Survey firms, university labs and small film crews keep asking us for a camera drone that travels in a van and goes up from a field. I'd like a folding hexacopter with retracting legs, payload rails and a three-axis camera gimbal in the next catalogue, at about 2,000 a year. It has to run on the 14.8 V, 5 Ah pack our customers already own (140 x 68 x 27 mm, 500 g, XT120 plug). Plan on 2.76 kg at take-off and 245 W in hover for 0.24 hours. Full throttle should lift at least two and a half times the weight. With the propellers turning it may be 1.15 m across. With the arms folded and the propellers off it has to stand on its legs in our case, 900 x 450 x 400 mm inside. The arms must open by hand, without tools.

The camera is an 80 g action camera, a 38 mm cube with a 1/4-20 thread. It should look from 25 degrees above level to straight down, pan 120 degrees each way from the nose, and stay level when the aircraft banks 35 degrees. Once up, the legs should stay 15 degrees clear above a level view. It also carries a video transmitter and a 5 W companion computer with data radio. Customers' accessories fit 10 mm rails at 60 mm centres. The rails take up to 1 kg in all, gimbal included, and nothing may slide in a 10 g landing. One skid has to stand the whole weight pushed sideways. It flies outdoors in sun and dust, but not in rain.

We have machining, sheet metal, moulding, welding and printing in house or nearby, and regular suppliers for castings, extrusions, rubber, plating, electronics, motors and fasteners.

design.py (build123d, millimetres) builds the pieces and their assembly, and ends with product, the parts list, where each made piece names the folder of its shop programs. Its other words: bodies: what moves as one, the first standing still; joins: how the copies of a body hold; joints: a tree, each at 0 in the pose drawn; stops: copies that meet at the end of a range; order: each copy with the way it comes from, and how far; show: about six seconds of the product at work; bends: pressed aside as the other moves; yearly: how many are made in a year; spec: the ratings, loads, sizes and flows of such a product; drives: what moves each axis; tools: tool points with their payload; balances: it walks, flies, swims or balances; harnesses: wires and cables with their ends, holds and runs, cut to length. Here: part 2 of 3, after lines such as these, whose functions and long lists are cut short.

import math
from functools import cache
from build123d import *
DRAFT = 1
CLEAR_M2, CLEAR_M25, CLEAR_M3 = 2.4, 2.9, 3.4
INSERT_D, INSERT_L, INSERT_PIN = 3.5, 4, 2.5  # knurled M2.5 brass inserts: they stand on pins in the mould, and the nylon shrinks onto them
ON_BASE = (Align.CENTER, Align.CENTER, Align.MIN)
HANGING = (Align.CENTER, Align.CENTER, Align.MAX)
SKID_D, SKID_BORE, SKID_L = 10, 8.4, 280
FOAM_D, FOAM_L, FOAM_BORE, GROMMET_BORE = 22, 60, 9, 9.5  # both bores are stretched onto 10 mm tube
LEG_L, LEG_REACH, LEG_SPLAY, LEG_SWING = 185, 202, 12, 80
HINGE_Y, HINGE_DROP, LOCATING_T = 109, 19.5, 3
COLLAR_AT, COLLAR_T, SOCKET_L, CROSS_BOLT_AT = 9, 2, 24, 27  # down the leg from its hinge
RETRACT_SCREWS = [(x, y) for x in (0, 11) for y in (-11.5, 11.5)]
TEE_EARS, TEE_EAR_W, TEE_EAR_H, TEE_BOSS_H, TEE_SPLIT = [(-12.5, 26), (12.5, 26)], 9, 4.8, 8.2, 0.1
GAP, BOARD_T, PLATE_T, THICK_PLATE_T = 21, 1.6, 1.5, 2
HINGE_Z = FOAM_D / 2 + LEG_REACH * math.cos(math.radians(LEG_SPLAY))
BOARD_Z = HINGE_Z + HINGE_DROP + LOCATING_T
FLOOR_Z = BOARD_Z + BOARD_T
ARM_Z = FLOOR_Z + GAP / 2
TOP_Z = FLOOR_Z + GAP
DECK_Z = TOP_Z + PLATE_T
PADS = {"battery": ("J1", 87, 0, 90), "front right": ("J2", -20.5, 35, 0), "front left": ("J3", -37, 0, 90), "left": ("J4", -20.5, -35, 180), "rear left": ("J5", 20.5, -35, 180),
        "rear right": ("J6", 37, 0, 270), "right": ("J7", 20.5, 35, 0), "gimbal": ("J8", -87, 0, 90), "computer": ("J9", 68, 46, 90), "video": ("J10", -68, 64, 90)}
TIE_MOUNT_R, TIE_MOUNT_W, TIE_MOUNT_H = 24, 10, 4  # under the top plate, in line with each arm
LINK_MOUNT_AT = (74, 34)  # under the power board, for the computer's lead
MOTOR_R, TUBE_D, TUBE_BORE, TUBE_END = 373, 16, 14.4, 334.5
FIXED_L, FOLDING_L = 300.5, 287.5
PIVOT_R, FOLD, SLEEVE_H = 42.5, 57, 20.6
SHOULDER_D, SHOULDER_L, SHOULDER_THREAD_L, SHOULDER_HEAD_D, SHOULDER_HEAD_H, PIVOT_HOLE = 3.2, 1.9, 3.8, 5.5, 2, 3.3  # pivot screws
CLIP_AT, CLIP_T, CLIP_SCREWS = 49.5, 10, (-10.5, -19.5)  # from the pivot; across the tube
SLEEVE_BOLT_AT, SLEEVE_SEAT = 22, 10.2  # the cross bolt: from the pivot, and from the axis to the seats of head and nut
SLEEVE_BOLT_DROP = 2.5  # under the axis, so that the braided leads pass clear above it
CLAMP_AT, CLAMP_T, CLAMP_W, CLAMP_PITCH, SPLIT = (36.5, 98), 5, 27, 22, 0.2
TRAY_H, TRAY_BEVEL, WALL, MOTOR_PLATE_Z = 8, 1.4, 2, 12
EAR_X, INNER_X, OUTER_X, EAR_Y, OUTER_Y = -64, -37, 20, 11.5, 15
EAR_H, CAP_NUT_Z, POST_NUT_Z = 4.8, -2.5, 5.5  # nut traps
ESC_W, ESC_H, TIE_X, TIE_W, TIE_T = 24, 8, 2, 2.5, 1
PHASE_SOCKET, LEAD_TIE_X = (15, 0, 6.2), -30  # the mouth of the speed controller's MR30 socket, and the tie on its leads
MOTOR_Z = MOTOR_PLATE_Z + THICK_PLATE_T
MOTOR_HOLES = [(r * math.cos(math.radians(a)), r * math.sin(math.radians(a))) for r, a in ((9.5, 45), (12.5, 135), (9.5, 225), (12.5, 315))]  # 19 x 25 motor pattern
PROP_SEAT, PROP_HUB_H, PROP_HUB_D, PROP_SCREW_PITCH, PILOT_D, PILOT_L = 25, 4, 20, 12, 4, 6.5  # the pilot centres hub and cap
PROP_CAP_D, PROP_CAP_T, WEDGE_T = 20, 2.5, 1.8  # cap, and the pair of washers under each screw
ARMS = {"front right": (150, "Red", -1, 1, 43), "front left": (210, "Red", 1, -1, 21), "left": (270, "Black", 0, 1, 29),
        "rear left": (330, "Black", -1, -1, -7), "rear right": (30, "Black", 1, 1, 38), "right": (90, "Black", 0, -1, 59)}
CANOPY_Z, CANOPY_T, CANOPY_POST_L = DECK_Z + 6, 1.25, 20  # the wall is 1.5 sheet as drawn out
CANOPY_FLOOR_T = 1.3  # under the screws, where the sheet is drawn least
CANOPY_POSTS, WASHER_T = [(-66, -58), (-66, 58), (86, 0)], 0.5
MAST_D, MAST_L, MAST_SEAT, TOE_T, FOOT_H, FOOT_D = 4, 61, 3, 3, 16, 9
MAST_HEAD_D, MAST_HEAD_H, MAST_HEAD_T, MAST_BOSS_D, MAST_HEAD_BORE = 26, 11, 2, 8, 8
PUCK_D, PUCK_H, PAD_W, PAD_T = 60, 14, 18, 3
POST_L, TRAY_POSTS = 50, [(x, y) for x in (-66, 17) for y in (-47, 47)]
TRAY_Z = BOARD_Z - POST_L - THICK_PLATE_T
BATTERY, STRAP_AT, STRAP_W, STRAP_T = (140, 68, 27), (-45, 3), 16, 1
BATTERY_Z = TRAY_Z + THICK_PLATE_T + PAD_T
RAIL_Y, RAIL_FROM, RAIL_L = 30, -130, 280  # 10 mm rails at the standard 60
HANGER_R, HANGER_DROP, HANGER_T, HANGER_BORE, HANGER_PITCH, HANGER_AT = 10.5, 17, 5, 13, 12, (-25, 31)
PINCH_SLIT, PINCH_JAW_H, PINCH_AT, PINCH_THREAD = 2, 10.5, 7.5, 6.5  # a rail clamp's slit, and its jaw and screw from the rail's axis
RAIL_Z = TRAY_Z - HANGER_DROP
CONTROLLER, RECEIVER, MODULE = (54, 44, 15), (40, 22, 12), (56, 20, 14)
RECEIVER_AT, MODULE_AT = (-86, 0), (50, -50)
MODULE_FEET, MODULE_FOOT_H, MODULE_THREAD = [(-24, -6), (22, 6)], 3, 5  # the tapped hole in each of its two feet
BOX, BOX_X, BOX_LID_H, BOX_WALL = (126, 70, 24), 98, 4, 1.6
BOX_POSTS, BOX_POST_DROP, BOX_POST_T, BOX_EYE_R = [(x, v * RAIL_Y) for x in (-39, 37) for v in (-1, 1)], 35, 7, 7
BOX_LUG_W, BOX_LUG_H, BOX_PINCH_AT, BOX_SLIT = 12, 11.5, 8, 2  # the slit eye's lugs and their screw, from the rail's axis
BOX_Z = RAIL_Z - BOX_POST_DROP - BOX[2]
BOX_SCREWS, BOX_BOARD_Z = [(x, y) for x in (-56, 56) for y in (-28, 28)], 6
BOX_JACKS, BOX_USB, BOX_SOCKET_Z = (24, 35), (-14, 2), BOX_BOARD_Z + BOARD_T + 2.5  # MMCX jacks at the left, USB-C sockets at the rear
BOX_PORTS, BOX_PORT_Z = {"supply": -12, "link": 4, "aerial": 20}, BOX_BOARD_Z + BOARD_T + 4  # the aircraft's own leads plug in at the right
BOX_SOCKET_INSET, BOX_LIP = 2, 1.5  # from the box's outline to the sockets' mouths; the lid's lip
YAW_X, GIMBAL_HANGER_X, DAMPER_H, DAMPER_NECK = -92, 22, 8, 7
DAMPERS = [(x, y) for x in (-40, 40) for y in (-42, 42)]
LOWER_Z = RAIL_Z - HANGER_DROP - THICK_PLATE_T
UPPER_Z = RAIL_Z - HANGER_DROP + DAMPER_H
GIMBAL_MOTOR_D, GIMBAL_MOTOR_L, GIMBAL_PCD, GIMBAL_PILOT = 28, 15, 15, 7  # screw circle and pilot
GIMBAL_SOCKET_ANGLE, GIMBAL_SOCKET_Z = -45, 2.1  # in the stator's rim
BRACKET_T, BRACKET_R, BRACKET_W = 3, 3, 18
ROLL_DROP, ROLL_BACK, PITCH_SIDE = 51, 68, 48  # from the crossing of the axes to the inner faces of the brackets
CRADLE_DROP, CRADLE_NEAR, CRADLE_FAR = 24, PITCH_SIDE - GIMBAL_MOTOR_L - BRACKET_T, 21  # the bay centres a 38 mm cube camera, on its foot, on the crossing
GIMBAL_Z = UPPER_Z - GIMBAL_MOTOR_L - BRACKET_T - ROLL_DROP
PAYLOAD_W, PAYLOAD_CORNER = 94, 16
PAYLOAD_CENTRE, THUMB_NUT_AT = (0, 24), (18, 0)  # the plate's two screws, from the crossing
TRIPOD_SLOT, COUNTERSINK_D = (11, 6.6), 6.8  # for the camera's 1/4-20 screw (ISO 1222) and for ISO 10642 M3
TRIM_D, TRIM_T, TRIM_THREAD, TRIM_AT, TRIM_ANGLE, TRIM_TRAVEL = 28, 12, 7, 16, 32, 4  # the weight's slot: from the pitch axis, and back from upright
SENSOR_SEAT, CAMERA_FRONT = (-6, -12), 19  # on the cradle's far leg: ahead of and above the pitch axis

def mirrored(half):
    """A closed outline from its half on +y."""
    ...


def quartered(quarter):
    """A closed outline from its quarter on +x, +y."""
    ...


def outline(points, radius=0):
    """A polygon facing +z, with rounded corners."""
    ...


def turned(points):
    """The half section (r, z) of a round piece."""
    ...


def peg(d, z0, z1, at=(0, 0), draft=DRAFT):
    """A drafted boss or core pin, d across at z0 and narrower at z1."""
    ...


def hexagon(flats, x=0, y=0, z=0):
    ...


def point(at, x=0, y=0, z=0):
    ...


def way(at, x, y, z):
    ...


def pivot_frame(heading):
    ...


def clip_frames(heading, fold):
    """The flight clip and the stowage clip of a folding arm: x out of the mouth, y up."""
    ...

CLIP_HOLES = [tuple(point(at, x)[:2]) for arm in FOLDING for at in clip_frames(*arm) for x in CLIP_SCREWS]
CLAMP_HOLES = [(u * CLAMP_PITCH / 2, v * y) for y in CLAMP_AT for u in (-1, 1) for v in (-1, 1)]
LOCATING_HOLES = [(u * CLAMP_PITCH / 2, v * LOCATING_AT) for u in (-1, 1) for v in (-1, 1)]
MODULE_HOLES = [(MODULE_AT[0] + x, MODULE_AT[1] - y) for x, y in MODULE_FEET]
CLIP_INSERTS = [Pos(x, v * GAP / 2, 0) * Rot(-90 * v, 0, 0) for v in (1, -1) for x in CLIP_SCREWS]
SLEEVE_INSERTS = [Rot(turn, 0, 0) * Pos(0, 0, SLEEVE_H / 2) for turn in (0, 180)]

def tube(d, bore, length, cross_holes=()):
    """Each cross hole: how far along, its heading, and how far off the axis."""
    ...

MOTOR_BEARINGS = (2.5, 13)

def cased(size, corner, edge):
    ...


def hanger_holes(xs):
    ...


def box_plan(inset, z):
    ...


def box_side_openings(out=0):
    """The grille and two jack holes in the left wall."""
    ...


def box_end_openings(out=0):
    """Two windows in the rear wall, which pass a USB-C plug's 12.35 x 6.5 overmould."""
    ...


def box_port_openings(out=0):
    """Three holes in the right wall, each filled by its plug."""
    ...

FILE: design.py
def tub_room():
    depth = BOX[2] - BOX_LID_H
    with BuildPart() as room:
        extrude(box_plan(BOX_WALL, depth), BOX_WALL - depth, taper=DRAFT)
        fillet(room.edges().group_by(Axis.Z)[0], 1.4)
    return room.part


@cache
def make_box_tub():
    depth = BOX[2] - BOX_LID_H
    with BuildPart() as tub:
        extrude(box_plan(0, depth), -depth, taper=DRAFT)
        fillet(tub.edges().group_by(Axis.Z)[0], 3)
        add(tub_room(), mode=Mode.SUBTRACT)
        for at in BOX_SCREWS:
            add(peg(7.6, 1, BOX_BOARD_Z, at))
            add(peg(4.8, 0, BOX_BOARD_Z - BOX_WALL, at), mode=Mode.SUBTRACT)
        with Locations(*BOX_SCREWS):
            Hole(1.25)
        extrude(box_plan(4, 0), 0.25, mode=Mode.SUBTRACT)  # the floor's panel
        with Locations((45, 0)):
            Box(13, 48, 1, mode=Mode.SUBTRACT)  # the label's recess
        for openings in (box_side_openings, box_end_openings, box_port_openings):
            add(openings(), mode=Mode.SUBTRACT)
    return tub.part


def lid_room():
    with BuildPart() as room:
        extrude(box_plan(BOX_WALL + 1.1, BOX[2] - BOX_LID_H - BOX_LIP), BOX_LIP + BOX_LID_H - BOX_WALL, taper=DRAFT)
        for at in BOX_POSTS:  # room for the heads of the posts' screws
            add(peg(7, BOX[2] - BOX_LID_H - BOX_LIP, BOX[2] - BOX_WALL, at))
    return room.part


@cache
def make_box_lid():
    """In the tub's coordinates: a closed roof, and a lip that enters the tub."""
    seam, roof = BOX[2] - BOX_LID_H, BOX[2] - BOX_WALL
    with BuildPart() as lid:
        extrude(box_plan(0, seam), BOX_LID_H, taper=DRAFT)
        fillet(lid.edges().group_by(Axis.Z)[-1], 1.4)
        extrude(box_plan(BOX_WALL + 0.15, seam), -BOX_LIP, taper=3)
        add(lid_room(), mode=Mode.SUBTRACT)
        for at in BOX_SCREWS:  # bosses that hold the board down
            add(peg(4.6, roof, BOX_BOARD_Z + BOARD_T, at, 0.6))
            add(peg(1.8, BOX_BOARD_Z + BOARD_T, BOX_BOARD_Z + 9.5, at, 0.5), mode=Mode.SUBTRACT)
        with Locations(*BOX_POSTS):
            Hole(CLEAR_M3 / 2)
    return lid.part


@cache
def make_computer_board():
    """The board inside the box"""
    rear, side = BOX[0] / 2 - BOX_SOCKET_INSET, BOX[1] / 2 - BOX_SOCKET_INSET
    with BuildPart() as board:
        extrude(box_plan(3, 0), BOARD_T)
        with Locations(*BOX_SCREWS):
            Hole(1.25)
        with Locations((0, 0, BOARD_T)):
            with Locations(*[(x, side - 4) for x in BOX_PORTS.values()]):
                Box(9, 8, 8, align=ON_BASE)  # sockets
            with Locations((-28, 0)):
                Box(32, 40, 3, align=ON_BASE)  # processor and heat sink
                with GridLocations(4.4, 0, 8, 1):
                    Box(1.2, 40, 11, align=ON_BASE)
            with Locations((28, 8)):
                Box(26, 22, 3, align=ON_BASE)  # radio
            with Locations(*[(x, 4 - side) for x in BOX_JACKS]):
                Box(7, 8, 6, align=ON_BASE)
            with Locations(*[(rear - 4, y) for y in BOX_USB]):
                Box(8, 10, 5, align=ON_BASE)
        with BuildSketch(Plane.XZ.offset(side)):
            with Locations(*[(x, BOX_SOCKET_Z) for x in BOX_JACKS]):
                Circle(1.5)
        extrude(amount=-3, mode=Mode.SUBTRACT)
        with BuildSketch(Plane.YZ.offset(rear)):
            with Locations(*[(y, BOX_SOCKET_Z) for y in BOX_USB]):
                SlotOverall(8.4, 2.6)
        extrude(amount=-6.2, mode=Mode.SUBTRACT)
    return board.part


@cache
def make_data_aerial():
    with BuildPart() as aerial:
        revolve(turned([(0, 0), (3, 0), (3, 14), (2.4, 16), (1.8, 46), (1, 47), (0, 47)]))
    return aerial.part


@cache
def make_aerial_tie():
    """Round the rail (at the origin) and the aerial beside it."""
    with BuildPart() as tie:
        with BuildSketch() as held:
            Circle(SKID_D / 2)
            with Locations((8, 0)):
                Circle(3)
            add(outline(mirrored([(1.25, 4.84), (8.75, 2.9)])))
        with BuildSketch() as loop:
            offset(held.sketch, TIE_T)
            add(held.sketch, mode=Mode.SUBTRACT)
        extrude(loop.sketch, TIE_W)
    return tie.part


# ---------------------------------------------------------------- gimbal
GIMBAL_HOLES = [(u * GIMBAL_PCD / math.sqrt(8), v * GIMBAL_PCD / math.sqrt(8)) for u in (-1, 1) for v in (-1, 1)]


@cache
def make_gimbal_upper_plate():
    """It stands on the dampers, between the hangers, and carries the yaw motor and the controller."""
    with BuildPart() as plate:
        with BuildSketch():
            add(outline(quartered([(48, 49), (31, 49), (31, 16)]), 5))
            Circle(GIMBAL_PILOT / 2, mode=Mode.SUBTRACT)
            with Locations(*DAMPERS):
                Circle(DAMPER_NECK / 2, mode=Mode.SUBTRACT)
        extrude(amount=THICK_PLATE_T)
        with Locations(*GIMBAL_HOLES):
            Hole(CLEAR_M2 / 2)
        with BuildSketch():
            with Locations((29, 0)):
                RectangleRounded(14, 10, 3)  # for the yaw motor's lead
        extrude(amount=THICK_PLATE_T, mode=Mode.SUBTRACT)
    return plate.part


@cache
def make_gimbal_lower_plate():
    """It hangs from the rails, and the yaw motor passes through it."""
    with BuildPart() as plate:
        with BuildSketch():
            add(outline(quartered([(29, 20), (49, 37), (47, 50), (34, 50), (18, 41), (12, 29)]), 4))
            Circle(GIMBAL_MOTOR_D / 2 + 5, mode=Mode.SUBTRACT)
            with Locations(*DAMPERS):
                Circle(DAMPER_NECK / 2, mode=Mode.SUBTRACT)
        extrude(amount=THICK_PLATE_T)
        with Locations(*hanger_holes((-GIMBAL_HANGER_X, GIMBAL_HANGER_X))):
            Hole(CLEAR_M25 / 2)
    return plate.part


@cache
def make_damper_ball():
    head, neck = DAMPER_H / 2 + THICK_PLATE_T, DAMPER_NECK / 2
    with BuildPart() as damper:
        Sphere(7)
        Box(14, 14, DAMPER_H, mode=Mode.INTERSECT)
        revolve(turned(mirrored([(neck, head), (5.5, head), (5, head + 1.5), (0, head + 1.5)])))
        Hole(2)
    return damper.part


def motor_seat(length):
    """One flat of a bracket: a motor's seat at the origin, and its strap along +x to the bend."""
    with BuildSketch() as flat:
        Rectangle(length - BRACKET_R, BRACKET_W, align=(Align.MIN, Align.CENTER))
        Circle(GIMBAL_MOTOR_D / 2 - 1)
        Circle(GIMBAL_PILOT / 2, mode=Mode.SUBTRACT)
        with Locations(*GIMBAL_HOLES):
            Circle(CLEAR_M2 / 2, mode=Mode.SUBTRACT)
    return flat.sketch


def cradle_floor():
    """The payload's seat, with a tongue to the middle of the payload plate."""
    with BuildSketch() as flat:
        add(outline(mirrored([(BRACKET_R - CRADLE_FAR, BRACKET_W / 2), (CRADLE_NEAR - BRACKET_R, BRACKET_W / 2)])))
        add(outline([(-8, -12), (8, -12), (6, PAYLOAD_CENTRE[1] + 6), (-6, PAYLOAD_CENTRE[1] + 6)], 2.5))
        SlotOverall(*TRIPOD_SLOT, rotation=90, mode=Mode.SUBTRACT)
    return flat.sketch


def cradle_cheek():
    """The cradle's far leg about the pitch axis, x down and y back: seats for camera and sensor, the trim weight's slot, and four ways for the key to the motor's screws."""
    with BuildSketch() as flat:
        Rectangle(CRADLE_DROP - BRACKET_R, BRACKET_W, align=(Align.MIN, Align.CENTER))
        add(outline([(9, -CAMERA_FRONT), (14, -14), (14, 16), (-21, 16), (-21, 5), (-10, -CAMERA_FRONT)], 3))
        with Locations(Rot(0, 0, 180 - TRIM_ANGLE) * Pos(TRIM_AT, 0)):
            SlotCenterToCenter(TRIM_TRAVEL, CLEAR_M3, mode=Mode.SUBTRACT)
        with Locations(*GIMBAL_HOLES):
            Circle(2.2, mode=Mode.SUBTRACT)
    return flat.sketch


def bracket_flats(axis):
    """A bracket's floor and its legs, each with its heading, the reach to its inner face, the rise from the floor to its middle, and its flat."""
    if axis == "pitch":
        return cradle_floor(), [(0, CRADLE_NEAR, CRADLE_DROP, motor_seat(CRADLE_DROP)), (180, CRADLE_FAR, CRADLE_DROP, cradle_cheek())]
    reach, rise = (ROLL_BACK, ROLL_DROP) if axis == "yaw" else (PITCH_SIDE, ROLL_BACK - GIMBAL_MOTOR_L - BRACKET_T)
    return motor_seat(reach), [(0, reach, rise, motor_seat(rise))]


def bracket(floor, legs, countersunk=()):
    """The floor lies on z = 0."""
    with BuildPart() as arm:
        extrude(floor, BRACKET_T)
        for heading, reach, rise, flat in legs:
            bend = Rot(0, 0, heading) * Pos(reach - BRACKET_R, 0, 0)
            with BuildSketch(bend * Location(Plane.YZ)):
                Rectangle(BRACKET_W, BRACKET_T, align=(Align.CENTER, Align.MIN))
            revolve(axis=Axis(point(bend, z=BRACKET_T + BRACKET_R), way(bend, 0, -1, 0)), revolution_arc=90)
            extrude(bend * Location(Plane((BRACKET_R, 0, BRACKET_T + rise), x_dir=(0, 0, -1), z_dir=(1, 0, 0))) * flat, BRACKET_T)
        for x, y in countersunk:
            with Locations((x, y, BRACKET_T)):
                CounterSinkHole(CLEAR_M3 / 2, COUNTERSINK_D / 2, BRACKET_T, 90)
    return arm.part


@cache
def make_yaw_bracket():
    return bracket(*bracket_flats("yaw"))


@cache
def make_roll_bracket():
    return bracket(*bracket_flats("roll"))


@cache
def make_pitch_cradle():
    return bracket(*bracket_flats("pitch"), (PAYLOAD_CENTRE, THUMB_NUT_AT))


@cache
def make_trim_weight():
    """It balances the pitch motor about the roll axis, and cradle and plate about the pitch axis"""
    with BuildPart() as weight:
        Cylinder(TRIM_D / 2, TRIM_T, align=HANGING)
        Hole(1.5, TRIM_THREAD)
    return weight.part


@cache
def make_gimbal_stator():
    """From its mounting face: pilot, base with the driver's socket, and wound stack."""
    r, pilot = GIMBAL_MOTOR_D / 2, GIMBAL_PILOT / 2 - 0.1
    with BuildPart() as stator:
        revolve(turned([(0, -1.5), (pilot - 0.4, -1.5), (pilot, -1.1), (pilot, 0), (r - 0.5, 0), (r, 0.5), (r, 4.2), (11, 4.2), (11, 10.5), (4.5, 10.5), (4.5, 1.5), (0, 1.5)]))
        with Locations(*GIMBAL_HOLES):
            Cylinder(1, 4.2, align=ON_BASE, mode=Mode.SUBTRACT)
        with Locations(Rot(0, 0, GIMBAL_SOCKET_ANGLE) * Pos(r, 0, GIMBAL_SOCKET_Z)):
            Box(5, 7.2, 3, mode=Mode.SUBTRACT)  # JST SH, six ways
    return stator.part


@cache
def make_gimbal_rotor():
    """In the stator's coordinates: bell with magnets and pilot, and the shaft that holds the slip ring."""
    r, end, pilot = GIMBAL_MOTOR_D / 2, GIMBAL_MOTOR_L, GIMBAL_PILOT / 2 - 0.1
    with BuildPart() as rotor:
        revolve(turned([(0, 1.7), (4.47, 1.7), (4.47, 10.6), (11.3, 10.6), (11.3, 4.7), (r, 4.7), (r, end - 1), (r - 1, end), (pilot, end), (pilot, end + 1.1),
                        (pilot - 0.4, end + 1.5), (0, end + 1.5)]))
        with Locations(*[(x, y, end) for x, y in GIMBAL_HOLES]):
            Hole(1, 3.8)
    return rotor.part


@cache
def make_payload_plate():
    sides = [Rot(0, 0, 90 * k) for k in range(4)]
    crossing, edge, corner = Pos(-PAYLOAD_CENTRE[0], -PAYLOAD_CENTRE[1]), PAYLOAD_W / 2, PAYLOAD_W / 2 - PAYLOAD_CORNER
    with BuildPart() as plate:
        with BuildSketch() as plan:
            with BuildLine():
                for side in sides:
                    add([side * Edge.make_three_point_arc((edge, -corner), (edge - 4, 0), (edge, corner)), side * Edge.make_line((edge, corner), (corner, edge))])
            make_face()
            fillet(plan.vertices(), 8)
            with GridLocations(60, 60, 2, 2):
                Circle(8.5, mode=Mode.SUBTRACT)
            for side in sides:
                SlotArc(side * Edge.make_three_point_arc((edge - 8.5, -13), (edge - 9.2, 0), (edge - 8.5, 13)), 4, mode=Mode.SUBTRACT)
            with Locations(*[Rot(0, 0, a) * Pos(22, 0) for a in (0, 45, 90, 135, 180, 225)]):
                SlotOverall(21, 2.2, mode=Mode.SUBTRACT)
            with Locations(crossing):
                SlotOverall(*TRIPOD_SLOT, rotation=90, mode=Mode.SUBTRACT)
        extrude(amount=PLATE_T)
        with Locations(*[side * Pos(edge - 4.5, y) for side in sides for y in (-25, 25)]):
            Hole(CLEAR_M2 / 2)
        with Locations((0, 0), crossing * Pos(*THUMB_NUT_AT)):
            Hole(CLEAR_M3 / 2)
    return plate.part


@cache
def make_camera():
    """Its front lies on z = 0, and its lens looks along -z."""
    with BuildPart() as camera:
        add(cased((22, 22, 12), 2, 1))
        Cylinder(3.8, 9, align=HANGING)
        with Locations((0, 0, -9)):
            Cylinder(2.6, 1.6, mode=Mode.SUBTRACT)
    return camera.part


@cache
def make_thumb_nut():
    with BuildPart() as nut:
        Cylinder(4.5, 14, align=ON_BASE)
        chamfer(nut.edges().filter_by(GeomType.CIRCLE), 0.6)
        Cylinder(1.5, 8, align=ON_BASE, mode=Mode.SUBTRACT)
    return nut.part


@cache
def make_gimbal_controller():
    return cased((38, 28, 10), 2, 1)


@cache
def make_attitude_sensor():
    with BuildPart() as sensor:
        Box(20, 18, BOARD_T, align=ON_BASE)
        with Locations((6, 0, BOARD_T)):
            Box(4, 4, 1, align=ON_BASE)
        with Locations((-7.5, 0, BOARD_T)):
            Box(5, 8, 3, align=ON_BASE)
        with Locations((-1, 0, BOARD_T)):
            Box(3, 5, 4, align=ON_BASE)
    return sensor.part


# ---------------------------------------------------------------- standard parts
CAP_HEADS = {2: (3.8, 1.5), 2.5: (4.5, 2), 3: (5.5, 2.5)}  # ISO 4762: head and key
BUTTON_HEADS = {2.5: (4.7, 1.4, 1.5), 3: (5.7, 1.65, 2)}  # ISO 7380: head, its height and key


def shank(d, length):
    return [(0, -length), (d / 2, -length), (d / 2, 0)]


@cache
def make_cap_screw(d, length):
    head, key = CAP_HEADS[d]
    with BuildPart() as screw:
        revolve(turned([*shank(d, length), (head / 2, 0), (head / 2, 0.9 * d), (head / 2 - 0.08 * d, d), (0, d)]))
        extrude(hexagon(key, z=d), -0.55 * d, mode=Mode.SUBTRACT)
    return screw.part


@cache
def make_button_screw(d, length):
    head, height, key = BUTTON_HEADS[d]
    with BuildPart() as screw:
        revolve(turned([*shank(d, length), (head / 2, 0), (head / 2, 0.15 * height), (0.455 * head, 0.4 * height), (0.21 * head, height), (0, height)]))
        extrude(hexagon(key, z=height), -0.6 * height, mode=Mode.SUBTRACT)
    return screw.part


@cache
def make_tapping_screw():
    with BuildPart() as screw:
        revolve(turned([(0, -9.5), (0.2, -9.5), (1.1, -7.74), (1.1, 0), (2.1, 0), (2.1, 1.06), (1.4, 1.83), (0, 1.83)]))
        with Locations(Pos(0, 0, 1.83), Pos(0, 0, 1.83) * Rot(0, 0, 90)):
            Box(2.2, 0.5, 2, mode=Mode.SUBTRACT)
    return screw.part


@cache
def make_countersunk_screw(length):
    """ISO 10642 M3, from the top of its head."""
    with BuildPart() as screw:
        revolve(turned([*shank(3, length)[:-1], (1.5, -1.86), (3.36, 0), (0, 0)]))
        extrude(hexagon(2), -1.3, mode=Mode.SUBTRACT)
    return screw.part


@cache
def make_washer():
    return tube(7, 3.2, WASHER_T)


@cache
def make_wedge_washers():
    """A wedge-locking pair. The screw's rolled thread keeps it on; its bore is drawn clear of the plain shank.
    The order of assembly lays it down first, but it comes on its screw."""
    return tube(7, 3.2, WEDGE_T)


@cache
def make_lock_nut():
    with BuildPart() as nut:
        extrude(hexagon(5), 2)
        revolve(turned([(0, 2), (2.35, 2), (2.35, 2.4), (2, 2.75), (0, 2.75)]))
        Hole(1.25)
    return nut.part


@cache
def make_large_nut():
    with BuildPart() as nut:
        extrude(hexagon(5.5), 2.4)
        revolve(turned([(0, 2.4), (2.6, 2.4), (2.6, 3.5), (2.2, 4), (0, 4)]))
        Hole(1.5)
    return nut.part


@cache
def make_insert():
    with BuildPart() as insert:
        Cylinder(INSERT_D / 2, INSERT_L, align=HANGING)
        Hole(1.25)
    return insert.part


SPACER_THREAD = 7


@cache
def make_spacer(length):
    with BuildPart() as spacer:
        extrude(hexagon(5.5), length)
        with Locations(Pos(0, 0, length), Rot(180, 0, 0)):
            Hole(1.5, SPACER_THREAD)
    return spacer.part


# ================================================================ where each copy sits, what joins it, and the order of assembly
PLACES, BODIES, JOINS, JOINTS, STOPS, DRIVES, BENDS = {}, {"frame": []}, [], [], [], [], []
WORLD, FLIP, ALONG_X = Location(), Rot(180, 0, 0), Location(Plane.YZ)
UP, DOWN = (0, 0, 1), (0, 0, -1)


def place(piece, body, *spots):
    """Adds copies of a piece to a body, and gives their names."""
    first = len(PLACES.setdefault(piece, [])) + 1
    PLACES[piece] += spots
    names = [f"{piece}-{first + k}" for k in range(len(spots))]
    BODIES.setdefault(body, []).extend(names)
    return names


def join(kind, hosts, *others):
    JOINS.extend([copy, host, kind] for host in hosts for copies in others for copy in copies)


def put(copies, source=None, travel=30, at=WORLD):
    """A step of the order: the copies come from this direction, in the frame at."""
    return {"put": copies, "from": way(at, *source), "travel": travel} if source else {"put": copies}


def group(name, steps, *args):
    return [{"group": name, "steps": steps}, put(["@" + name], *args)]


def motor_pod(name, body, colour, at):
    """Housing, speed controller, plate and motor at an arm's end. Gives the steps that fit them to the tube."""
    # Two pegs clock the housing on its tube. A folding arm is clocked by its cross bolt; a fixed arm is levelled before its metal clamps are shut
    rotor, base = f"{name} rotor", at * Pos(0, 0, MOTOR_Z)
    spun = Pos(base.position) * Rot(0, 0, ARMS[name][4])
    pairs = lambda x, y, z, turn=WORLD: [at * Pos(x, v * y, z) * turn for v in (-1, 1)]
    housing, cap = place(f"{colour} motor housing", body, at), place(f"{colour} clamp cap", body, at * FLIP)
    esc = place("Speed controller", body, at * Pos(0, 0, SPLIT))
    tie = place("Controller tie", body, at * Pos(TIE_X, 0, SPLIT + (WALL - ESC_H) / 2))
    plate = place("Motor plate", body, at * Pos(0, 0, MOTOR_PLATE_Z))
    stator, bell = place("Motor stator", body, base), place("Motor bell", rotor, spun)
    motor = (place("Motor base", body, base) + stator + place("Motor bearing", body, *[base * Pos(0, 0, z) for z in MOTOR_BEARINGS])
             + bell + place("Motor shaft", rotor, spun) + place("Motor circlip", rotor, spun * Pos(0, 0, 1.82)))
    motor_screws = place("Button screw M3x6, thread lock", body, *[at * Pos(x, y, MOTOR_PLATE_Z) * FLIP for x, y in MOTOR_HOLES])
    ear_bolts, post_bolts = place("Bolt M2.5x12", body, *pairs(EAR_X, EAR_Y, EAR_H)), place("Bolt M2.5x14", body, *pairs(OUTER_X, OUTER_Y, MOTOR_Z))
    long_bolts = place("Bolt M2.5x22", body, *pairs(INNER_X, EAR_Y, MOTOR_Z))
    nuts = place("Lock nut", body, *pairs(EAR_X, EAR_Y, CAP_NUT_Z, FLIP), *pairs(INNER_X, EAR_Y, CAP_NUT_Z, FLIP), *pairs(OUTER_X, OUTER_Y, POST_NUT_Z, FLIP))
    join("tie", housing + esc, tie)
    join("press", cap, nuts[:4])
    join("press", housing, nuts[4:])
    JOINTS.append({"name": rotor, "type": "hinge", "on": body, "moves": rotor, "at": point(base, 0, 0, 10), "axis": [0, 0, 1]})
    DRIVES.append({"joint": rotor, "by": stator + bell, "rated": 0.15, "peak": 0.29, "speed": 36240})
    return [put(housing, UP), put(cap, DOWN), put(nuts, DOWN), put(ear_bolts, UP), put(esc, DOWN), {"put": tie, "in_place": "tied"},
            *group(f"{name} motor", [put(plate), put(motor, UP), put(motor_screws, DOWN)], UP), put(post_bolts + long_bolts, UP)]


def snap_clip(colour, at):
    clip = place(f"{colour} snap clip", "frame", at)
    inserts = place("Insert", "frame", *[at * spot for spot in CLIP_INSERTS])
    join("overmould", inserts, clip)
    screws = place(SMALL_SCREW, "frame", *under([point(at, x)[:2] for x in CLIP_SCREWS], BOARD_Z))
    return clip, group(clip[0].lower().replace("-", " "), [put(inserts), put(clip, UP)], UP) + [put(screws, DOWN)]


def parked(name):
    """The rotor's angle at which its blades lie along the arm, as they must before folding."""
    return (ARMS[name][0] - ARMS[name][4] + 90) % 180 - 90


def pivot_screw(name, turn):
    return place("Shoulder screw, thread lock", f"{name} arm", pivot_frame(ARMS[name][0]) * turn * Pos(0, 0, SLEEVE_H / 2 + SHOULDER_L))


def arm(name):
    heading, colour, fold, _, _ = ARMS[name]
    axis = Pos(0, 0, ARM_Z) * Rot(0, 0, heading)
    body = f"{name} arm" if fold else "frame"
    pipe = place("Folding arm" if fold else "Fixed arm", body, axis * Pos(TUBE_END - (FOLDING_L if fold else FIXED_L), 0, 0) * ALONG_X)
    pod = motor_pod(name, body, colour, axis * Pos(MOTOR_R, 0, 0))
    if not fold:
        lower, upper = (place(piece, body, *[axis * Pos(r, 0, 0) * turn * ALONG_X for r in CLAMP_AT]) for piece, turn in (("Arm clamp", FLIP), ("Tapped arm clamp", WORLD)))
        inner, outer = (place(piece, body, *under([(r, v * CLAMP_PITCH / 2) for v in (-1, 1)], z - ARM_Z, axis))
                        for piece, r, z in zip(("Bolt M2.5x30", "Bolt M2.5x35"), CLAMP_AT, (BOARD_Z, BOARD_Z - LOCATING_T)))
        return [put(lower, UP), *group(f"{name} arm", [put(pipe), *pod], UP, 60), put(upper, UP), put(inner + outer, DOWN, 40)]
    pivot = pivot_frame(heading)
    (flight, flight_steps), (stow, stow_steps) = (snap_clip(colour, at) for at in clip_frames(heading, fold))
    sleeve = place(f"{colour} root sleeve", body, pivot)
    inserts = place("Insert", body, *[pivot * spot for spot in SLEEVE_INSERTS])
    side = name.split()[1]
    JOINTS.append({"name": f"{name} fold", "type": "hinge", "on": "frame", "moves": body, "at": point(pivot), "axis": [0, 0, fold], "range": [0, FOLD],
                   "after": {f"{n} rotor": parked(n) for n in (name, side)}, "holds_by": flight + pipe})
    STOPS.extend({"joint": f"{name} fold", "at": angle, "between": pipe + clip} for angle, clip in ((0, flight), (FOLD, stow)))
    BENDS.extend(clip + pipe for clip in (flight, stow))
    across = pivot * Pos(SLEEVE_BOLT_AT, 0, -SLEEVE_BOLT_DROP) * Rot(-90 * fold, 0, 0)
    bolt, nut = (place(piece, body, across * turn * Pos(0, 0, SLEEVE_SEAT)) for piece, turn in (("Bolt M2.5x25", WORLD), ("Lock nut", FLIP)))
    join("overmould", inserts, sleeve)
    return [*flight_steps, *stow_steps,
            {"group": body, "steps": [put(inserts), put(sleeve, UP), put(pipe, (1, 0, 0), 30, axis),
                                      put(bolt, UP, 30, across), put(nut, DOWN, 10, across), *pod]},
            {**put(["@" + body], UP, 60), "turn": {"at": point(pivot), "axis": [0, 0, fold], "angle": FOLD / 2}}, put(pivot_screw(name, FLIP), DOWN)]

def propellers():
    props, caps, washers, screws = [], [], [], []
    for name, (heading, _, _, spin, blades) in ARMS.items():
        seat = Pos(*point(Rot(0, 0, heading), MOTOR_R, 0, ARM_Z + MOTOR_Z + PROP_SEAT)) * Rot(0, 0, blades)
        props += place("Propeller CCW" if spin > 0 else "Propeller CW", f"{name} rotor", seat)
        caps += place("Hub cap", f"{name} rotor", seat * Pos(0, 0, PROP_HUB_H))
        spots = [seat * Pos(u * PROP_SCREW_PITCH / 2, 0, PROP_HUB_H + PROP_CAP_T) for u in (-1, 1)]
        washers += place("Wedge washers", f"{name} rotor", *spots)
        screws += place("Button screw M3x12, wedge washers", f"{name} rotor", *[spot * Pos(0, 0, WEDGE_T) for spot in spots])
    return [put(props, UP), put(caps, UP), put(washers, UP), put(screws, UP)]


def over(holes, z, at=WORLD):
    return [at * Pos(x, y, z) for x, y in holes]


def under(holes, z, at=WORLD):
    return [at * Pos(x, y, z) * FLIP for x, y in holes]


def taped(piece, body, host, at, pads=((0, 0),), travel=30):
    """A unit on foam tape; at lies on the host's face."""
    foam, unit = place("Foam pad", body, *over(pads, 0, at)), place(piece, body, at * Pos(0, 0, PAD_T))
    join("glue", host + unit, foam)  # the foam is self-adhesive
    return [put(foam, UP, travel, at), put(unit, UP, travel, at)]


SMALL_SCREW, SCREW, LONG_SCREW = (f"Button screw {size}, thread lock" for size in ("M2.5x5", "M3x6", "M3x8"))
MAST_AT = Pos(0, -CLAMP_AT[1], DECK_Z)
PUCK_SEAT = MAST_SEAT + MAST_L + MAST_HEAD_H - MAST_HEAD_BORE


def centre():
    board = place("Power board", "frame", Pos(0, 0, BOARD_Z))
    steps = [put(board), put(place("Tray post", "frame", *over(TRAY_POSTS, BOARD_Z - POST_L)), DOWN), put(place(SCREW, "frame", *over(TRAY_POSTS, FLOOR_Z)), UP),
             put(place("Locating plate", "frame", *[hinge_frame(side) * Pos(0, 0, HINGE_DROP) for side in ("left", "right")]), DOWN),
             put(place("Bolt M2.5x10", "frame", *over(LOCATING_HOLES, FLOOR_Z)), UP), put(place("Lock nut", "frame", *under(LOCATING_HOLES, BOARD_Z - LOCATING_T)), DOWN),
             put(place("Power module", "frame", Pos(*MODULE_AT, BOARD_Z) * FLIP), DOWN), put(place(SMALL_SCREW, "frame", *over(MODULE_HOLES, FLOOR_Z)), UP)]
    link_mount = place("Tie mount", "frame", *under([LINK_MOUNT_AT], BOARD_Z))
    join("glue", board, link_mount)
    steps.append(put(link_mount, DOWN))
    for name in ARMS:
        steps += arm(name)
    plate = place("Top plate", "frame", Pos(0, 0, TOP_Z))
    mounts = place("Tie mount", "frame", *[Rot(0, 0, heading) * Pos(TIE_MOUNT_R, 0, TOP_Z) * FLIP for heading, *_ in ARMS.values()])
    join("glue", plate, mounts)
    top = [put(plate), put(place("Canopy post", "frame", *over(CANOPY_POSTS, DECK_Z)), UP), put(place(SCREW, "frame", *under(CANOPY_POSTS, TOP_Z)), DOWN), put(mounts, DOWN)]
    return [*steps, *group("top plate", top, UP), put(place(SMALL_SCREW, "frame", *over(CLIP_HOLES, DECK_Z)), UP),
            put([pivot_screw(name, WORLD)[0] for name, (_, _, fold, _, _) in ARMS.items() if fold], UP), put(place("Mast foot", "frame", MAST_AT), UP),
            put(place("Lock nut", "frame", *[Pos(x, y, DECK_Z + TOE_T * (y == -CLAMP_AT[1])) for x, y in CLAMP_HOLES]), UP)]


def hinge_frame(side):
    return Pos(0, 0, HINGE_Z) * Rot(0, 0, ARMS[side][0]) * Pos(HINGE_Y, 0, 0)


def leg_frame(side):
    return hinge_frame(side) * Rot(0, -LEG_SPLAY, 0)


TRANSMITTER_AT = leg_frame("right") * Pos(-TUBE_D / 2, 5, -68)


def landing_gear(side):
    hinge, leg, body = hinge_frame(side), leg_frame(side), f"{side} leg"
    tee = leg * Pos(0, 0, -LEG_REACH) * ALONG_X
    case, trunnion = place("Retract case", "frame", hinge), place("Retract trunnion", body, leg)
    socket, pipe = place("Leg socket", body, leg * Pos(0, 0, -COLLAR_AT) * FLIP), place("Leg tube", body, leg * Pos(0, 0, -COLLAR_AT - COLLAR_T) * FLIP)
    outer, inner = place("Tee half", body, tee), place("Tee half", body, tee * Rot(0, 180, 0))
    skid = place("Skid tube", body, tee * Pos(-SKID_L / 2, 0, 0) * ALONG_X)
    foams = place("Skid sleeve", body, *[tee * Pos(x, 0, 0) * ALONG_X for x in (-SKID_L / 2, SKID_L / 2 - FOAM_L)])
    bolts = place("Bolt M2.5x14", body, *over(TEE_EARS, TEE_EAR_H, tee)) + place("Bolt M2.5x22", body, tee * Pos(0, 0, TEE_BOSS_H))
    nuts = place("Lock nut", body, *under(TEE_EARS, -TEE_EAR_H, tee), tee * Pos(0, 0, -TEE_BOSS_H) * FLIP)
    across = leg * Pos(0, 0, -CROSS_BOLT_AT) * Rot(90, 0, 0)
    join("press", skid, foams)
    join("glue", pipe, socket)
    steps = [put(inner), put(skid + pipe, UP, 30, tee), put(outer, UP, 30, tee), put(bolts, UP, 30, tee), put(nuts, DOWN, 20, tee),
             put(foams[:1], (-1, 0, 0), 70, tee), put(foams[1:], (1, 0, 0), 70, tee), put(socket, UP, 30, leg)]
    if side == "right":
        transmitter, tie = place("Video transmitter", body, TRANSMITTER_AT), place("Transmitter tie", body, leg * Pos(0, 0, -74))
        join("tie", pipe + transmitter, tie)
        steps += [put(transmitter, (-1, 0, 0), 30, leg), {"put": tie, "in_place": "tied"}]
    JOINTS.append({"name": f"{side} retract", "type": "hinge", "on": "frame", "moves": body, "at": point(hinge), "axis": way(hinge, 0, -1, 0), "range": [0, LEG_SWING], "lifted": True})
    DRIVES.append({"joint": f"{side} retract", "by": case + trunnion, "rated": 0.8, "peak": 1.2, "speed": 20})
    return [put(case + trunnion, DOWN), put(place(LONG_SCREW, "frame", *over(RETRACT_SCREWS, HINGE_DROP + LOCATING_T, hinge)), UP),
            *group(body, steps, DOWN, 30, leg), put(place("Bolt M2.5x22", body, across * Pos(0, 0, TUBE_D / 2)), UP, 30, across),
            put(place("Lock nut", body, across * FLIP * Pos(0, 0, TUBE_D / 2)), DOWN, 20, across)]


def hangers(xs, turn, at=WORLD):
    """Two hangers with rubber rings, and two clamps behind them, screwed to a plate above (turn WORLD) or below (FLIP) the rails.
    Gives the steps that fit them to the plate, and those that shut the clamps once the rails are in."""
    spots = [at * Pos(x, v * RAIL_Y, RAIL_Z) * turn for x in xs for v in (-1, 1)]
    eyes, rings = (place(piece, "frame", *[spot * ALONG_X for spot in spots[:2]]) for piece in ("Rail hanger", "Rail grommet"))
    outward = [spot * Rot(0, 0, 180 * (way(spot, 0, 1, 0)[1] * spot.position.Y < 0)) * ALONG_X for spot in spots[2:]]
    clamps = place("Rail clamp", "frame", *outward)
    pinch = place("Cap screw M2.5x16, thread lock", "frame", *[eye * Pos(HANGER_R, PINCH_AT) * Rot(0, 90, 0) for eye in outward])
    screws = place(SMALL_SCREW, "frame", *[spot * Pos(0, u * HANGER_PITCH / 2, HANGER_DROP + THICK_PLATE_T) for spot in spots for u in (-1, 1)])
    for k, (eye, ring, clamp) in enumerate(zip(eyes, rings, clamps), 1):
        join("snap", [eye], [ring])  # the rubber is buttoned in
        join("press", [f"Payload rail-{k}"], [ring])
        join("clamp", [f"Payload rail-{k}"], [clamp])
    return ([put(eyes + clamps, DOWN, 30, turn), put(screws, UP, 20, turn), put(rings, (1, 0, 0), 12)],
            [put(pinch[:1], (0, -1, 0), 20), put(pinch[1:], (0, 1, 0), 20)])


def tray():
    plate = place("Battery tray", "frame", Pos(0, 0, TRAY_Z))
    pads = place("Foam pad", "frame", *over([(-54, -18), (-54, 18), (42, -11), (42, 11)], TRAY_Z + THICK_PLATE_T))
    join("glue", plate, pads)  # self-adhesive on the tray's side only
    fit, shut = hangers(HANGER_AT, WORLD)
    return [*group("tray", [put(plate), *fit, put(pads, UP)], DOWN),
            put(place(SCREW, "frame", *under(TRAY_POSTS, TRAY_Z)), DOWN),
            put(place("Payload rail", "frame", *[Pos(RAIL_FROM, v * RAIL_Y, RAIL_Z) * ALONG_X for v in (-1, 1)]), (1, 0, 0), 180), *shut]


def battery():
    pack = place("Battery", "frame", Pos(0, 0, BATTERY_Z))
    straps = place("Battery strap", "frame", *[Pos(x, 0, (TRAY_Z + BATTERY_Z + BATTERY[2]) / 2) for x in STRAP_AT])
    join("tie", pack, straps)  # closed by hook and loop round pack and tray
    return [put(pack, (1, 0, 0), 160), {"put": straps, "in_place": "threaded"}]


BOX_AT = Pos(BOX_X, 0, BOX_Z)
AERIAL_AT = Pos(RAIL_FROM + RAIL_L - 10, -RAIL_Y, RAIL_Z) * Rot(35, 0, 0) * ALONG_X


def computer():
    spots = [Pos(BOX_X + x, y, RAIL_Z) for x, y in BOX_POSTS]
    eyes = [spot * Rot(0, 0, 180 * (spot.position.Y < 0)) * ALONG_X for spot in spots]
    posts = place("Box post", "frame", *eyes)
    pinch = place("Button screw M3x12, thread lock", "frame", *[eye * Pos(BOX_LUG_W / 2, BOX_PINCH_AT) * Rot(0, 90, 0) for eye in eyes])
    for k, post in enumerate(posts):
        join("clamp", [f"Payload rail-{k % 2 + 1}"], [post])
    tub = [put(place("Box tub", "frame", BOX_AT)), put(place("Computer board", "frame", BOX_AT * Pos(0, 0, BOX_BOARD_Z)), UP)]
    aerial, tie = place("Data aerial", "frame", AERIAL_AT * Pos(8, 0, 0)), place("Aerial tie", "frame", AERIAL_AT * Pos(0, 0, 6))
    join("tie", aerial + ["Payload rail-1"], tie)
    return [put(posts[:2], (1, 0, 0), 110), put(posts[2:], (1, 0, 0), 30), put(pinch[::2], (0, -1, 0), 15), put(pinch[1::2], (0, 1, 0), 15),
            put(place("Box lid", "frame", BOX_AT), DOWN), put(place("Button screw M3x6, nylon patch", "frame", *[spot * Pos(0, 0, -BOX_POST_DROP - BOX_WALL) * FLIP for spot in spots]), DOWN),
            *group("computer", tub, DOWN), put(place("Tapping screw", "frame", *under(BOX_SCREWS, BOX_BOARD_Z - BOX_WALL, BOX_AT)), DOWN),
            put(aerial, UP, 20), {"put": tie, "in_place": "tied"}]


GIMBAL_AT, CROSS = Pos(YAW_X, 0, 0), Pos(YAW_X, 0, GIMBAL_Z)  # the axes meet in the payload's centre of mass
PAN_AHEAD = -90  # the yaw at which the lens looks along the nose
GIMBAL_AXES = {  # each motor's mounting face, z toward its rotor and x along the strap that the rotor carries; how the stator is turned on it; its range
    "yaw": (Location(Plane((YAW_X, 0, UPPER_Z), (0, -1, 0), DOWN)), 0, "Yaw bracket", [PAN_AHEAD - 150, PAN_AHEAD + 150]),
    "roll": (CROSS * Location(Plane((0, -ROLL_BACK, 0), (1, 0, 0), (0, 1, 0))), -90, "Roll bracket", [-45, 45]),
    "pitch": (CROSS * Location(Plane((PITCH_SIDE, 0, 0), DOWN, (-1, 0, 0))), 180, "Pitch cradle", [-30, 125])}  # the lens is level at 0 and looks down at 90
CRADLE_AT = CROSS * Pos(0, 0, -CRADLE_DROP - BRACKET_T)
CHEEK_AT = CROSS * Location(Plane((-CRADLE_FAR - BRACKET_T, 0, 0), (0, 1, 0), (-1, 0, 0)))  # the far leg's outer face: x ahead, y down
TRIM_SEAT = CHEEK_AT * Rot(0, 0, -90 - TRIM_ANGLE) * Pos(TRIM_AT, 0) * FLIP
SENSOR_AT = CHEEK_AT * Pos(SENSOR_SEAT[0], -SENSOR_SEAT[1])
CAMERA_AT = CHEEK_AT * Pos(CAMERA_FRONT, 0, 11) * Rot(0, -90, 0)
GIMBAL_CONTROLLER_AT = GIMBAL_AT * Pos(-29, 0, UPPER_Z + THICK_PLATE_T)


def gimbal():
    upper, lower = place("Gimbal upper plate", "frame", GIMBAL_AT * Pos(0, 0, UPPER_Z)), place("Gimbal lower plate", "frame", GIMBAL_AT * Pos(0, 0, LOWER_Z))
    balls = place("Damper ball", "frame", *over(DAMPERS, UPPER_Z - DAMPER_H / 2, GIMBAL_AT))
    join("snap", upper + lower, balls)  # the rubber is buttoned in
    fit, shut = hangers((-GIMBAL_HANGER_X, GIMBAL_HANGER_X), FLIP, GIMBAL_AT)
    steps = [put(lower), *fit, put(balls, UP), put(upper, UP), *taped("Gimbal controller", "frame", upper, GIMBAL_CONTROLLER_AT)]
    carrier, thickness, screw = "frame", THICK_PLATE_T, "Cap screw M2x5, thread lock"
    for axis, (at, turn, piece, travel) in GIMBAL_AXES.items():
        body = f"gimbal {axis}"
        motor = place("Gimbal stator", carrier, at * Rot(0, 0, turn)) + place("Gimbal rotor", body, at)
        steps += [put(motor, UP, 20, at), put(place(screw, carrier, *under(GIMBAL_HOLES, -thickness, at)), DOWN, 10, at)]
        JOINTS.append({"name": body, "type": "hinge", "on": carrier, "moves": body, "at": point(at, 0, 0, 6), "axis": way(at, *UP), "range": travel})
        DRIVES.append({"joint": body, "by": motor, "rated": 0.05, "peak": 0.1, "speed": 100})
        carrier, thickness, screw = body, BRACKET_T, "Cap screw M2x6, thread lock"
        steps += [put(place(piece, body, CRADLE_AT if axis == "pitch" else at * Pos(0, 0, GIMBAL_MOTOR_L)), UP, 10, at),
                  put(place(screw, body, *over(GIMBAL_HOLES, GIMBAL_MOTOR_L + BRACKET_T, at)), UP, 10, at)]
    camera, below = place("Camera", body, CAMERA_AT), -PLATE_T
    join("glue", ["Pitch cradle-1"], camera)
    steps += [put(place("Payload plate", body, CRADLE_AT * Pos(*PAYLOAD_CENTRE, below)), DOWN),
              put(place("Countersunk screw M3x10, nylon patch", body, *over([PAYLOAD_CENTRE, THUMB_NUT_AT], BRACKET_T, CRADLE_AT)), UP, 12),
              put(place("Large lock nut", body, *under([PAYLOAD_CENTRE], below, CRADLE_AT)) + place("Thumb nut", body, *under([THUMB_NUT_AT], below, CRADLE_AT)), DOWN, 10),
              put(place("Trim weight", body, TRIM_SEAT), DOWN, 10, TRIM_SEAT), put(place(LONG_SCREW, body, TRIM_SEAT * Pos(0, 0, BRACKET_T)), UP, 10, TRIM_SEAT),
              put(camera, UP, 12, CHEEK_AT), *taped("Attitude sensor", body, ["Pitch cradle-1"], SENSOR_AT, travel=10)]
    return group("gimbal", steps, (-1, 0, 0), 120) + shut


def rail_plugs():
    steps = []
    for x, out in ((RAIL_FROM, -1), (RAIL_FROM + RAIL_L, 1)):
        plugs = place("Rail plug", "frame", *[Pos(x, v * RAIL_Y, RAIL_Z) * Rot(0, 90 * out, 0) for v in (-1, 1)])
        for k, plug in enumerate(plugs, 1):
            join("press", [f"Payload rail-{k}"], [plug])
        steps.append(put(plugs, (out, 0, 0), 10))
    return steps


def avionics():
    top, floor = ["Top plate-1"], DECK_Z + CANOPY_POST_L + CANOPY_FLOOR_T
    mast, head = place("Mast", "frame", MAST_AT * Pos(0, 0, MAST_SEAT)), place("Mast head", "frame", MAST_AT * Pos(0, 0, PUCK_SEAT) * FLIP)
    join("glue", ["Mast foot-1"] + head, mast)
    return [*taped("Flight controller", "frame", top, Pos(0, 0, DECK_Z), [(x, y) for x in (-16, 16) for y in (-11, 11)]),
            *taped("Radio receiver", "frame", top, Pos(*RECEIVER_AT, DECK_Z) * Rot(0, 0, 90)),
            put(mast, UP), put(head, UP), *taped("Satellite puck", "frame", head, MAST_AT * Pos(0, 0, PUCK_SEAT)),
            {"put": place("Canopy", "frame", Pos(0, 0, CANOPY_Z)), "path": [[0, 0, 22], [0, 40, 0], [0, 0, 80]]},
            put(place("Washer", "frame", *over(CANOPY_POSTS, floor)), UP, 40), put(place("Button screw M3x8, nylon patch", "frame", *over(CANOPY_POSTS, floor + WASHER_T)), UP, 40)]


ORDER = [*centre(), *landing_gear("left"), *landing_gear("right"), *tray(), *computer(), *gimbal(), *rail_plugs(), *avionics(), *battery(), *propellers()]


# ================================================================ wiring
# VBAT, 14.8 V: battery > XT120 (60 A, 120 A peak) > power module > power board, in AWG8: 18 to 25 A in hover, 56 A at the drives' rating and 105 A for seconds.
#   The board feeds six speed controllers (J2 to J7; 9 A rated, 17.5 A peak) and, each behind a 2 A fuse, the gimbal (J8, 1 A), the computer (J9, 0.4 A) and the video transmitter (J10, 0.25 A).
#   The pack and the rotors' supply have no fuse or cut-out, which would drop the aircraft; the flight controller lands it on low voltage.
# +5V, 3 A: the power module's first regulator > flight controller > radio receiver and satellite puck.
# +5V_GEAR, 3 A: its second, current-limited regulator > the flight controller's servo rail, which feeds nothing in the controller > both retracts (0.4 A each, 1 A stalled).
# Each rotor motor plugs (MR30) into its own speed controller, which takes a pulse from the flight controller and stops without it.
#   All six controllers are set alike. A plug pinned U, V, W turns its rotor clockwise from above; the three anticlockwise rotors have theirs pinned U, W, V.
# Each gimbal motor has its driver, its encoder and a slip ring inside, so no phase runs in a cable and no wire crosses an axis. Three twisted pairs (supply, CAN, video) go from
#   the gimbal controller through the yaw, roll and pitch motors to the attitude sensor, which gives the camera its 5 V.
# There is no stop button: the radio disarms the motors, and the battery's plug isolates them.
HARNESSES = []
CONTROLLER_AT = Pos(0, 0, DECK_Z + PAD_T + CONTROLLER[2] / 2)
MODULE_MIDDLE = Pos(*MODULE_AT, BOARD_Z - MODULE_FOOT_H - MODULE[2] / 2)
GIMBAL_PORTS = GIMBAL_CONTROLLER_AT * Pos(0, 0, PAD_T + 5)
MAIN_PLUG_AT, MAIN_AMPS = (72, -50, 188), 56
AFT, AHEAD, LEFT, RIGHT = (1, 0, 0), (-1, 0, 0), (0, -1, 0), (0, 1, 0)
SIGNAL_SOCKETS = {"front right": (AHEAD, 5), "front left": (AHEAD, -5), "left": (AHEAD, 0), "rear left": (AFT, -5), "rear right": (AFT, 5), "right": (AFT, 0)}
DATA_CABLE, DATA_CABLE_D = "3x0.08 screened cable", 2.2
POLES = [("VBAT", "red"), ("GND", "black")]


def end(copy, by, at, spot, out, row, **more):
    return {"on": copy, "by": by, "at": point(at, *spot), "out": way(at, *out), "row": way(at, *row), **more}


def port(by, out, along, z=0, **more):
    """A socket in a side of the flight controller."""
    spot = (out[0] * CONTROLLER[0] / 2, along, z) if out[0] else (along, out[1] * CONTROLLER[1] / 2, z)
    return end("Flight controller-1", by, CONTROLLER_AT, spot, out, RIGHT if out[0] else AFT, keyed="labelled socket", **more)


def box_port(name, by, **more):
    return end("Computer board-1", by, BOX_AT, (BOX_PORTS[name], BOX[1] / 2 - BOX_SOCKET_INSET, BOX_PORT_Z), RIGHT, AFT, **more)


def pads(name, out, **more):
    return {"board": "Power board-1", "ref": PADS[name][0], "out": list(out), **more}


def tape(copy, spot, along, at=WORLD):
    return {"by": "tape", "on": copy, "at": point(at, *spot), "along": way(at, *along)}


def tie(copy, spot, along, at=WORLD, **more):
    return {"tie": copy, "at": point(at, *spot), "along": way(at, *along), **more}


def lead(name, after, first, last, via, cores, size, amps, cover=None, crossed=(), **holds):
    """A harness of one run, pin to pin: single wires, or the cores of one screened cable. The wires of two crossed pins change places at the last end."""
    run = ["a", *via, "b"]
    harness = {"name": name, "after": after, "ends": {"a": first, "b": last}, "holds": holds, "runs": [{"via": run, "cover": cover} if cover else run]}
    if size == DATA_CABLE:
        harness["cables"] = [{"kind": size, "d": DATA_CABLE_D, "from": "a", "to": "b", "cores": [[net, str(pin), str(pin), colour, amps] for pin, (net, colour) in enumerate(cores, 1)]}]
    else:
        other = dict(zip(crossed, reversed(crossed)))
        harness["wires"] = [[net, f"a.{pin}", f"b.{other.get(pin, pin)}", f"{size} {colour}", amps] for pin, (net, colour) in enumerate(cores, 1)]
    HARNESSES.append(harness)


def wire_arms():
    """Each speed controller's leads go down the tube in one braid while the arm is on the bench. They cross the pivot on its axis, and are tied inboard of it."""
    for k, (name, (heading, colour, _, spin, _)) in enumerate(ARMS.items(), 1):
        axis, esc = Pos(0, 0, ARM_Z) * Rot(0, 0, heading), f"Speed controller-{k}"
        pod, ((side, _, _), y) = axis * Pos(MOTOR_R, 0, 0), SIGNAL_SOCKETS[name]
        pins = {str(pin): point(pod, -24.2, *spot) for pin, spot in enumerate([(-1.5, -4.1), (1.5, -4.1), (-0.5, -2.3), (0.5, -2.3)], 1)}
        ends = {"esc": end(esc, "lead", pod, (-24.2, 0, -3.2), AHEAD, RIGHT, pins=pins), "pads": pads(name, way(axis, -0.9, 0.35, -0.4), after="Tapped arm clamp-4"),
                "ctl": port("JST GH 2", (side, 0, 0), y, -3.5, after="Flight controller-1")}
        holds = {"pod": tie(f"{colour} motor housing-{[n for n in ARMS if ARMS[n][1] == colour].index(name) + 1}", (LEAD_TIE_X, 0, -3.2), AFT, pod),
                 "hub": tie(f"Tie mount-{k + 1}", (TIE_MOUNT_R, 0, 3.1), AFT, axis, after="@top plate"),
                 "deck": {**tape("Top plate-1", (side * 52, 0.6 * y, TOP_Z - 1.4), AFT), "after": "@top plate"}}
        turn = [point(axis, 14, 0, 6), [side * 15, y / 2, TOP_Z - 2]] if y else [point(axis, 8, 0, 6), [side * 8, 0, TOP_Z - 2]]
        runs = [["esc", 5.8, "pod"], {"via": ["pod", 322.5, point(axis, 200, 0, -1), point(axis, 80, 0, 3.3), point(axis, 45, 0, 2), "hub"], "cover": "braid"},
                ["hub", 52, point(axis, 12, -2, -5), point(axis, 19, -10, -16), "pads"],
                {"via": ["hub", 60 if y else 70, *turn, "deck", 62, [side * 67, y, DECK_Z + 2], [side * 54, y, DECK_Z + 7], "ctl"], "cover": "sleeve"}]
        wires = [[net, f"esc.{pin}", f"pads.{pin}", f"AWG16 silicone {colour}", 9] for pin, (net, colour) in enumerate(POLES, 1)]
        wires += [[net, f"esc.{pin + 2}", f"ctl.{pin}", f"AWG28 silicone {colour}", 0.01] for pin, (net, colour) in enumerate([(f"PWM{k}", "orange"), ("GND", "brown")], 1)]
        HARNESSES.append({"name": f"Motor {k} leads", "after": f"Controller tie-{k}", "ends": ends, "holds": holds, "runs": runs, "wires": wires})
        lead(f"Motor {k} phases", f"Controller tie-{k}", end(f"Motor base-{k}", "lead", pod, (-20.5, 0, MOTOR_Z + 2.4), (-1, 0, -1), RIGHT, pitch=2.4),
             end(esc, "MR30", pod * Pos(0, 0, SPLIT), PHASE_SOCKET, AHEAD, RIGHT), [50, point(pod, -26, 0, 9), point(pod, -20, 9, 5.5), point(pod, -7, 7, 6)],
             [(f"M{k}_{phase}", "black") for phase in "UVW"], "AWG18 silicone", 8, "sleeve", crossed=(2, 3) if spin > 0 else ())  # plugged before the motor plate is bolted down


def wire_supply():
    fused = lambda load: [(f"VBAT_{load}", "red"), POLES[1]]
    plug = lambda out, other: {"by": "XT90", "amps": 60, "mm2": 10, "at": MAIN_PLUG_AT, "out": out, "row": RIGHT, "mates": other}
    module = lambda by, spot, out, row, **more: end("Power module-1", by, MODULE_MIDDLE, spot, out, row, **more)
    lead("Battery lead", "Battery strap-1", end("Battery-1", "lead", WORLD, (BATTERY[0] / 2, 20, BATTERY_Z + 15), AFT, UP, pitch=6.5), plug(AFT, "Module input.a"),
         [135, [102, 17, 197], [124, -10, 191], [117, -42, 188]], POLES, "AWG8 silicone", MAIN_AMPS)
    lead("Module input", "Battery strap-1", plug(AHEAD, "Battery lead.b"), module("lead", (-22, 0, -MODULE[2] / 2), DOWN, RIGHT, pitch=6.5),
         [41, [34, -50, 195]], POLES, "AWG8 silicone", MAIN_AMPS)
    lead("Module output", "Power module-1", module("lead", (MODULE[0] / 2, 0, 0), AFT, RIGHT, pitch=6.5), pads("battery", (0.8, 0, -0.6)),
         [120, [104, -46, 218], [123, -22, 213], [109, 0, 216]], POLES, "AWG8 silicone", MAIN_AMPS)
    lead("Controller supply", "Flight controller-1", module("JST GH 6", (21, MODULE[1] / 2, 0), RIGHT, AFT), port("JST GH 6", AFT, -13),
         [100, [71, -20, 223], [71, -12, 243], [63, -13, 263]], [*[("+5V", "red")] * 2, ("CURRENT", "black"), ("VOLTAGE", "black"), *[("GND", "black")] * 2], "AWG26", 0.5, "sleeve")
    lead("Gear supply", "Flight controller-1", module("JST PH 2", (11, MODULE[1] / 2, 0), RIGHT, AFT), port("JST PH 2", AFT, -3, 3),
         [118, [66, -14, 219], [73, -5, 243], [66, -3, 268]], [("+5V_GEAR", "red"), POLES[1]], "AWG24", 2, "sleeve")
    lead("Computer supply", "Tapping screw-1", pads("computer", DOWN), box_port("supply", "JST PH 2"),
         [85, [68, 46, 190], [70, 40, 168], "t", 74, [95, 40, 154], [94, 49, 130], [87, 45, 116]], fused("COMPUTER"), "AWG24", 0.4, "sleeve",
         t=tie("Payload rail-2", (84, RAIL_Y + SKID_D / 2 + 1.5, RAIL_Z), AFT))
    lead("Gimbal supply", "@gimbal", pads("gimbal", (-0.7, 0, -0.7)), end("Gimbal controller-1", "JST PH 2", GIMBAL_PORTS, (-2, 7, 5), UP, RIGHT),
         [130, [-112, -12, 228], [-138, -20, 224], [-130, -16, 205], [-122, 4, 187]], fused("GIMBAL"), "AWG24", 1, "sleeve")
    lead("Transmitter supply", "@right leg", pads("video", DOWN), end("Video transmitter-1", "JST GH 2", TRANSMITTER_AT, (-4.5, 2, 27), UP, RIGHT),
         [39, [-58, 68, BOARD_Z - 8], "t", 75, [-20, 88, 220], [-9, 99, 207], "leg", 22], fused("VIDEO"), "AWG26 silicone", 0.25, "sleeve",
         t=tie("Power board-1", (-39, 78, BOARD_Z - 1.2), (1, 0.6, 0)), leg=tie("Leg tube-2", (-8.5, 4.3, -17), DOWN, leg_frame("right")))
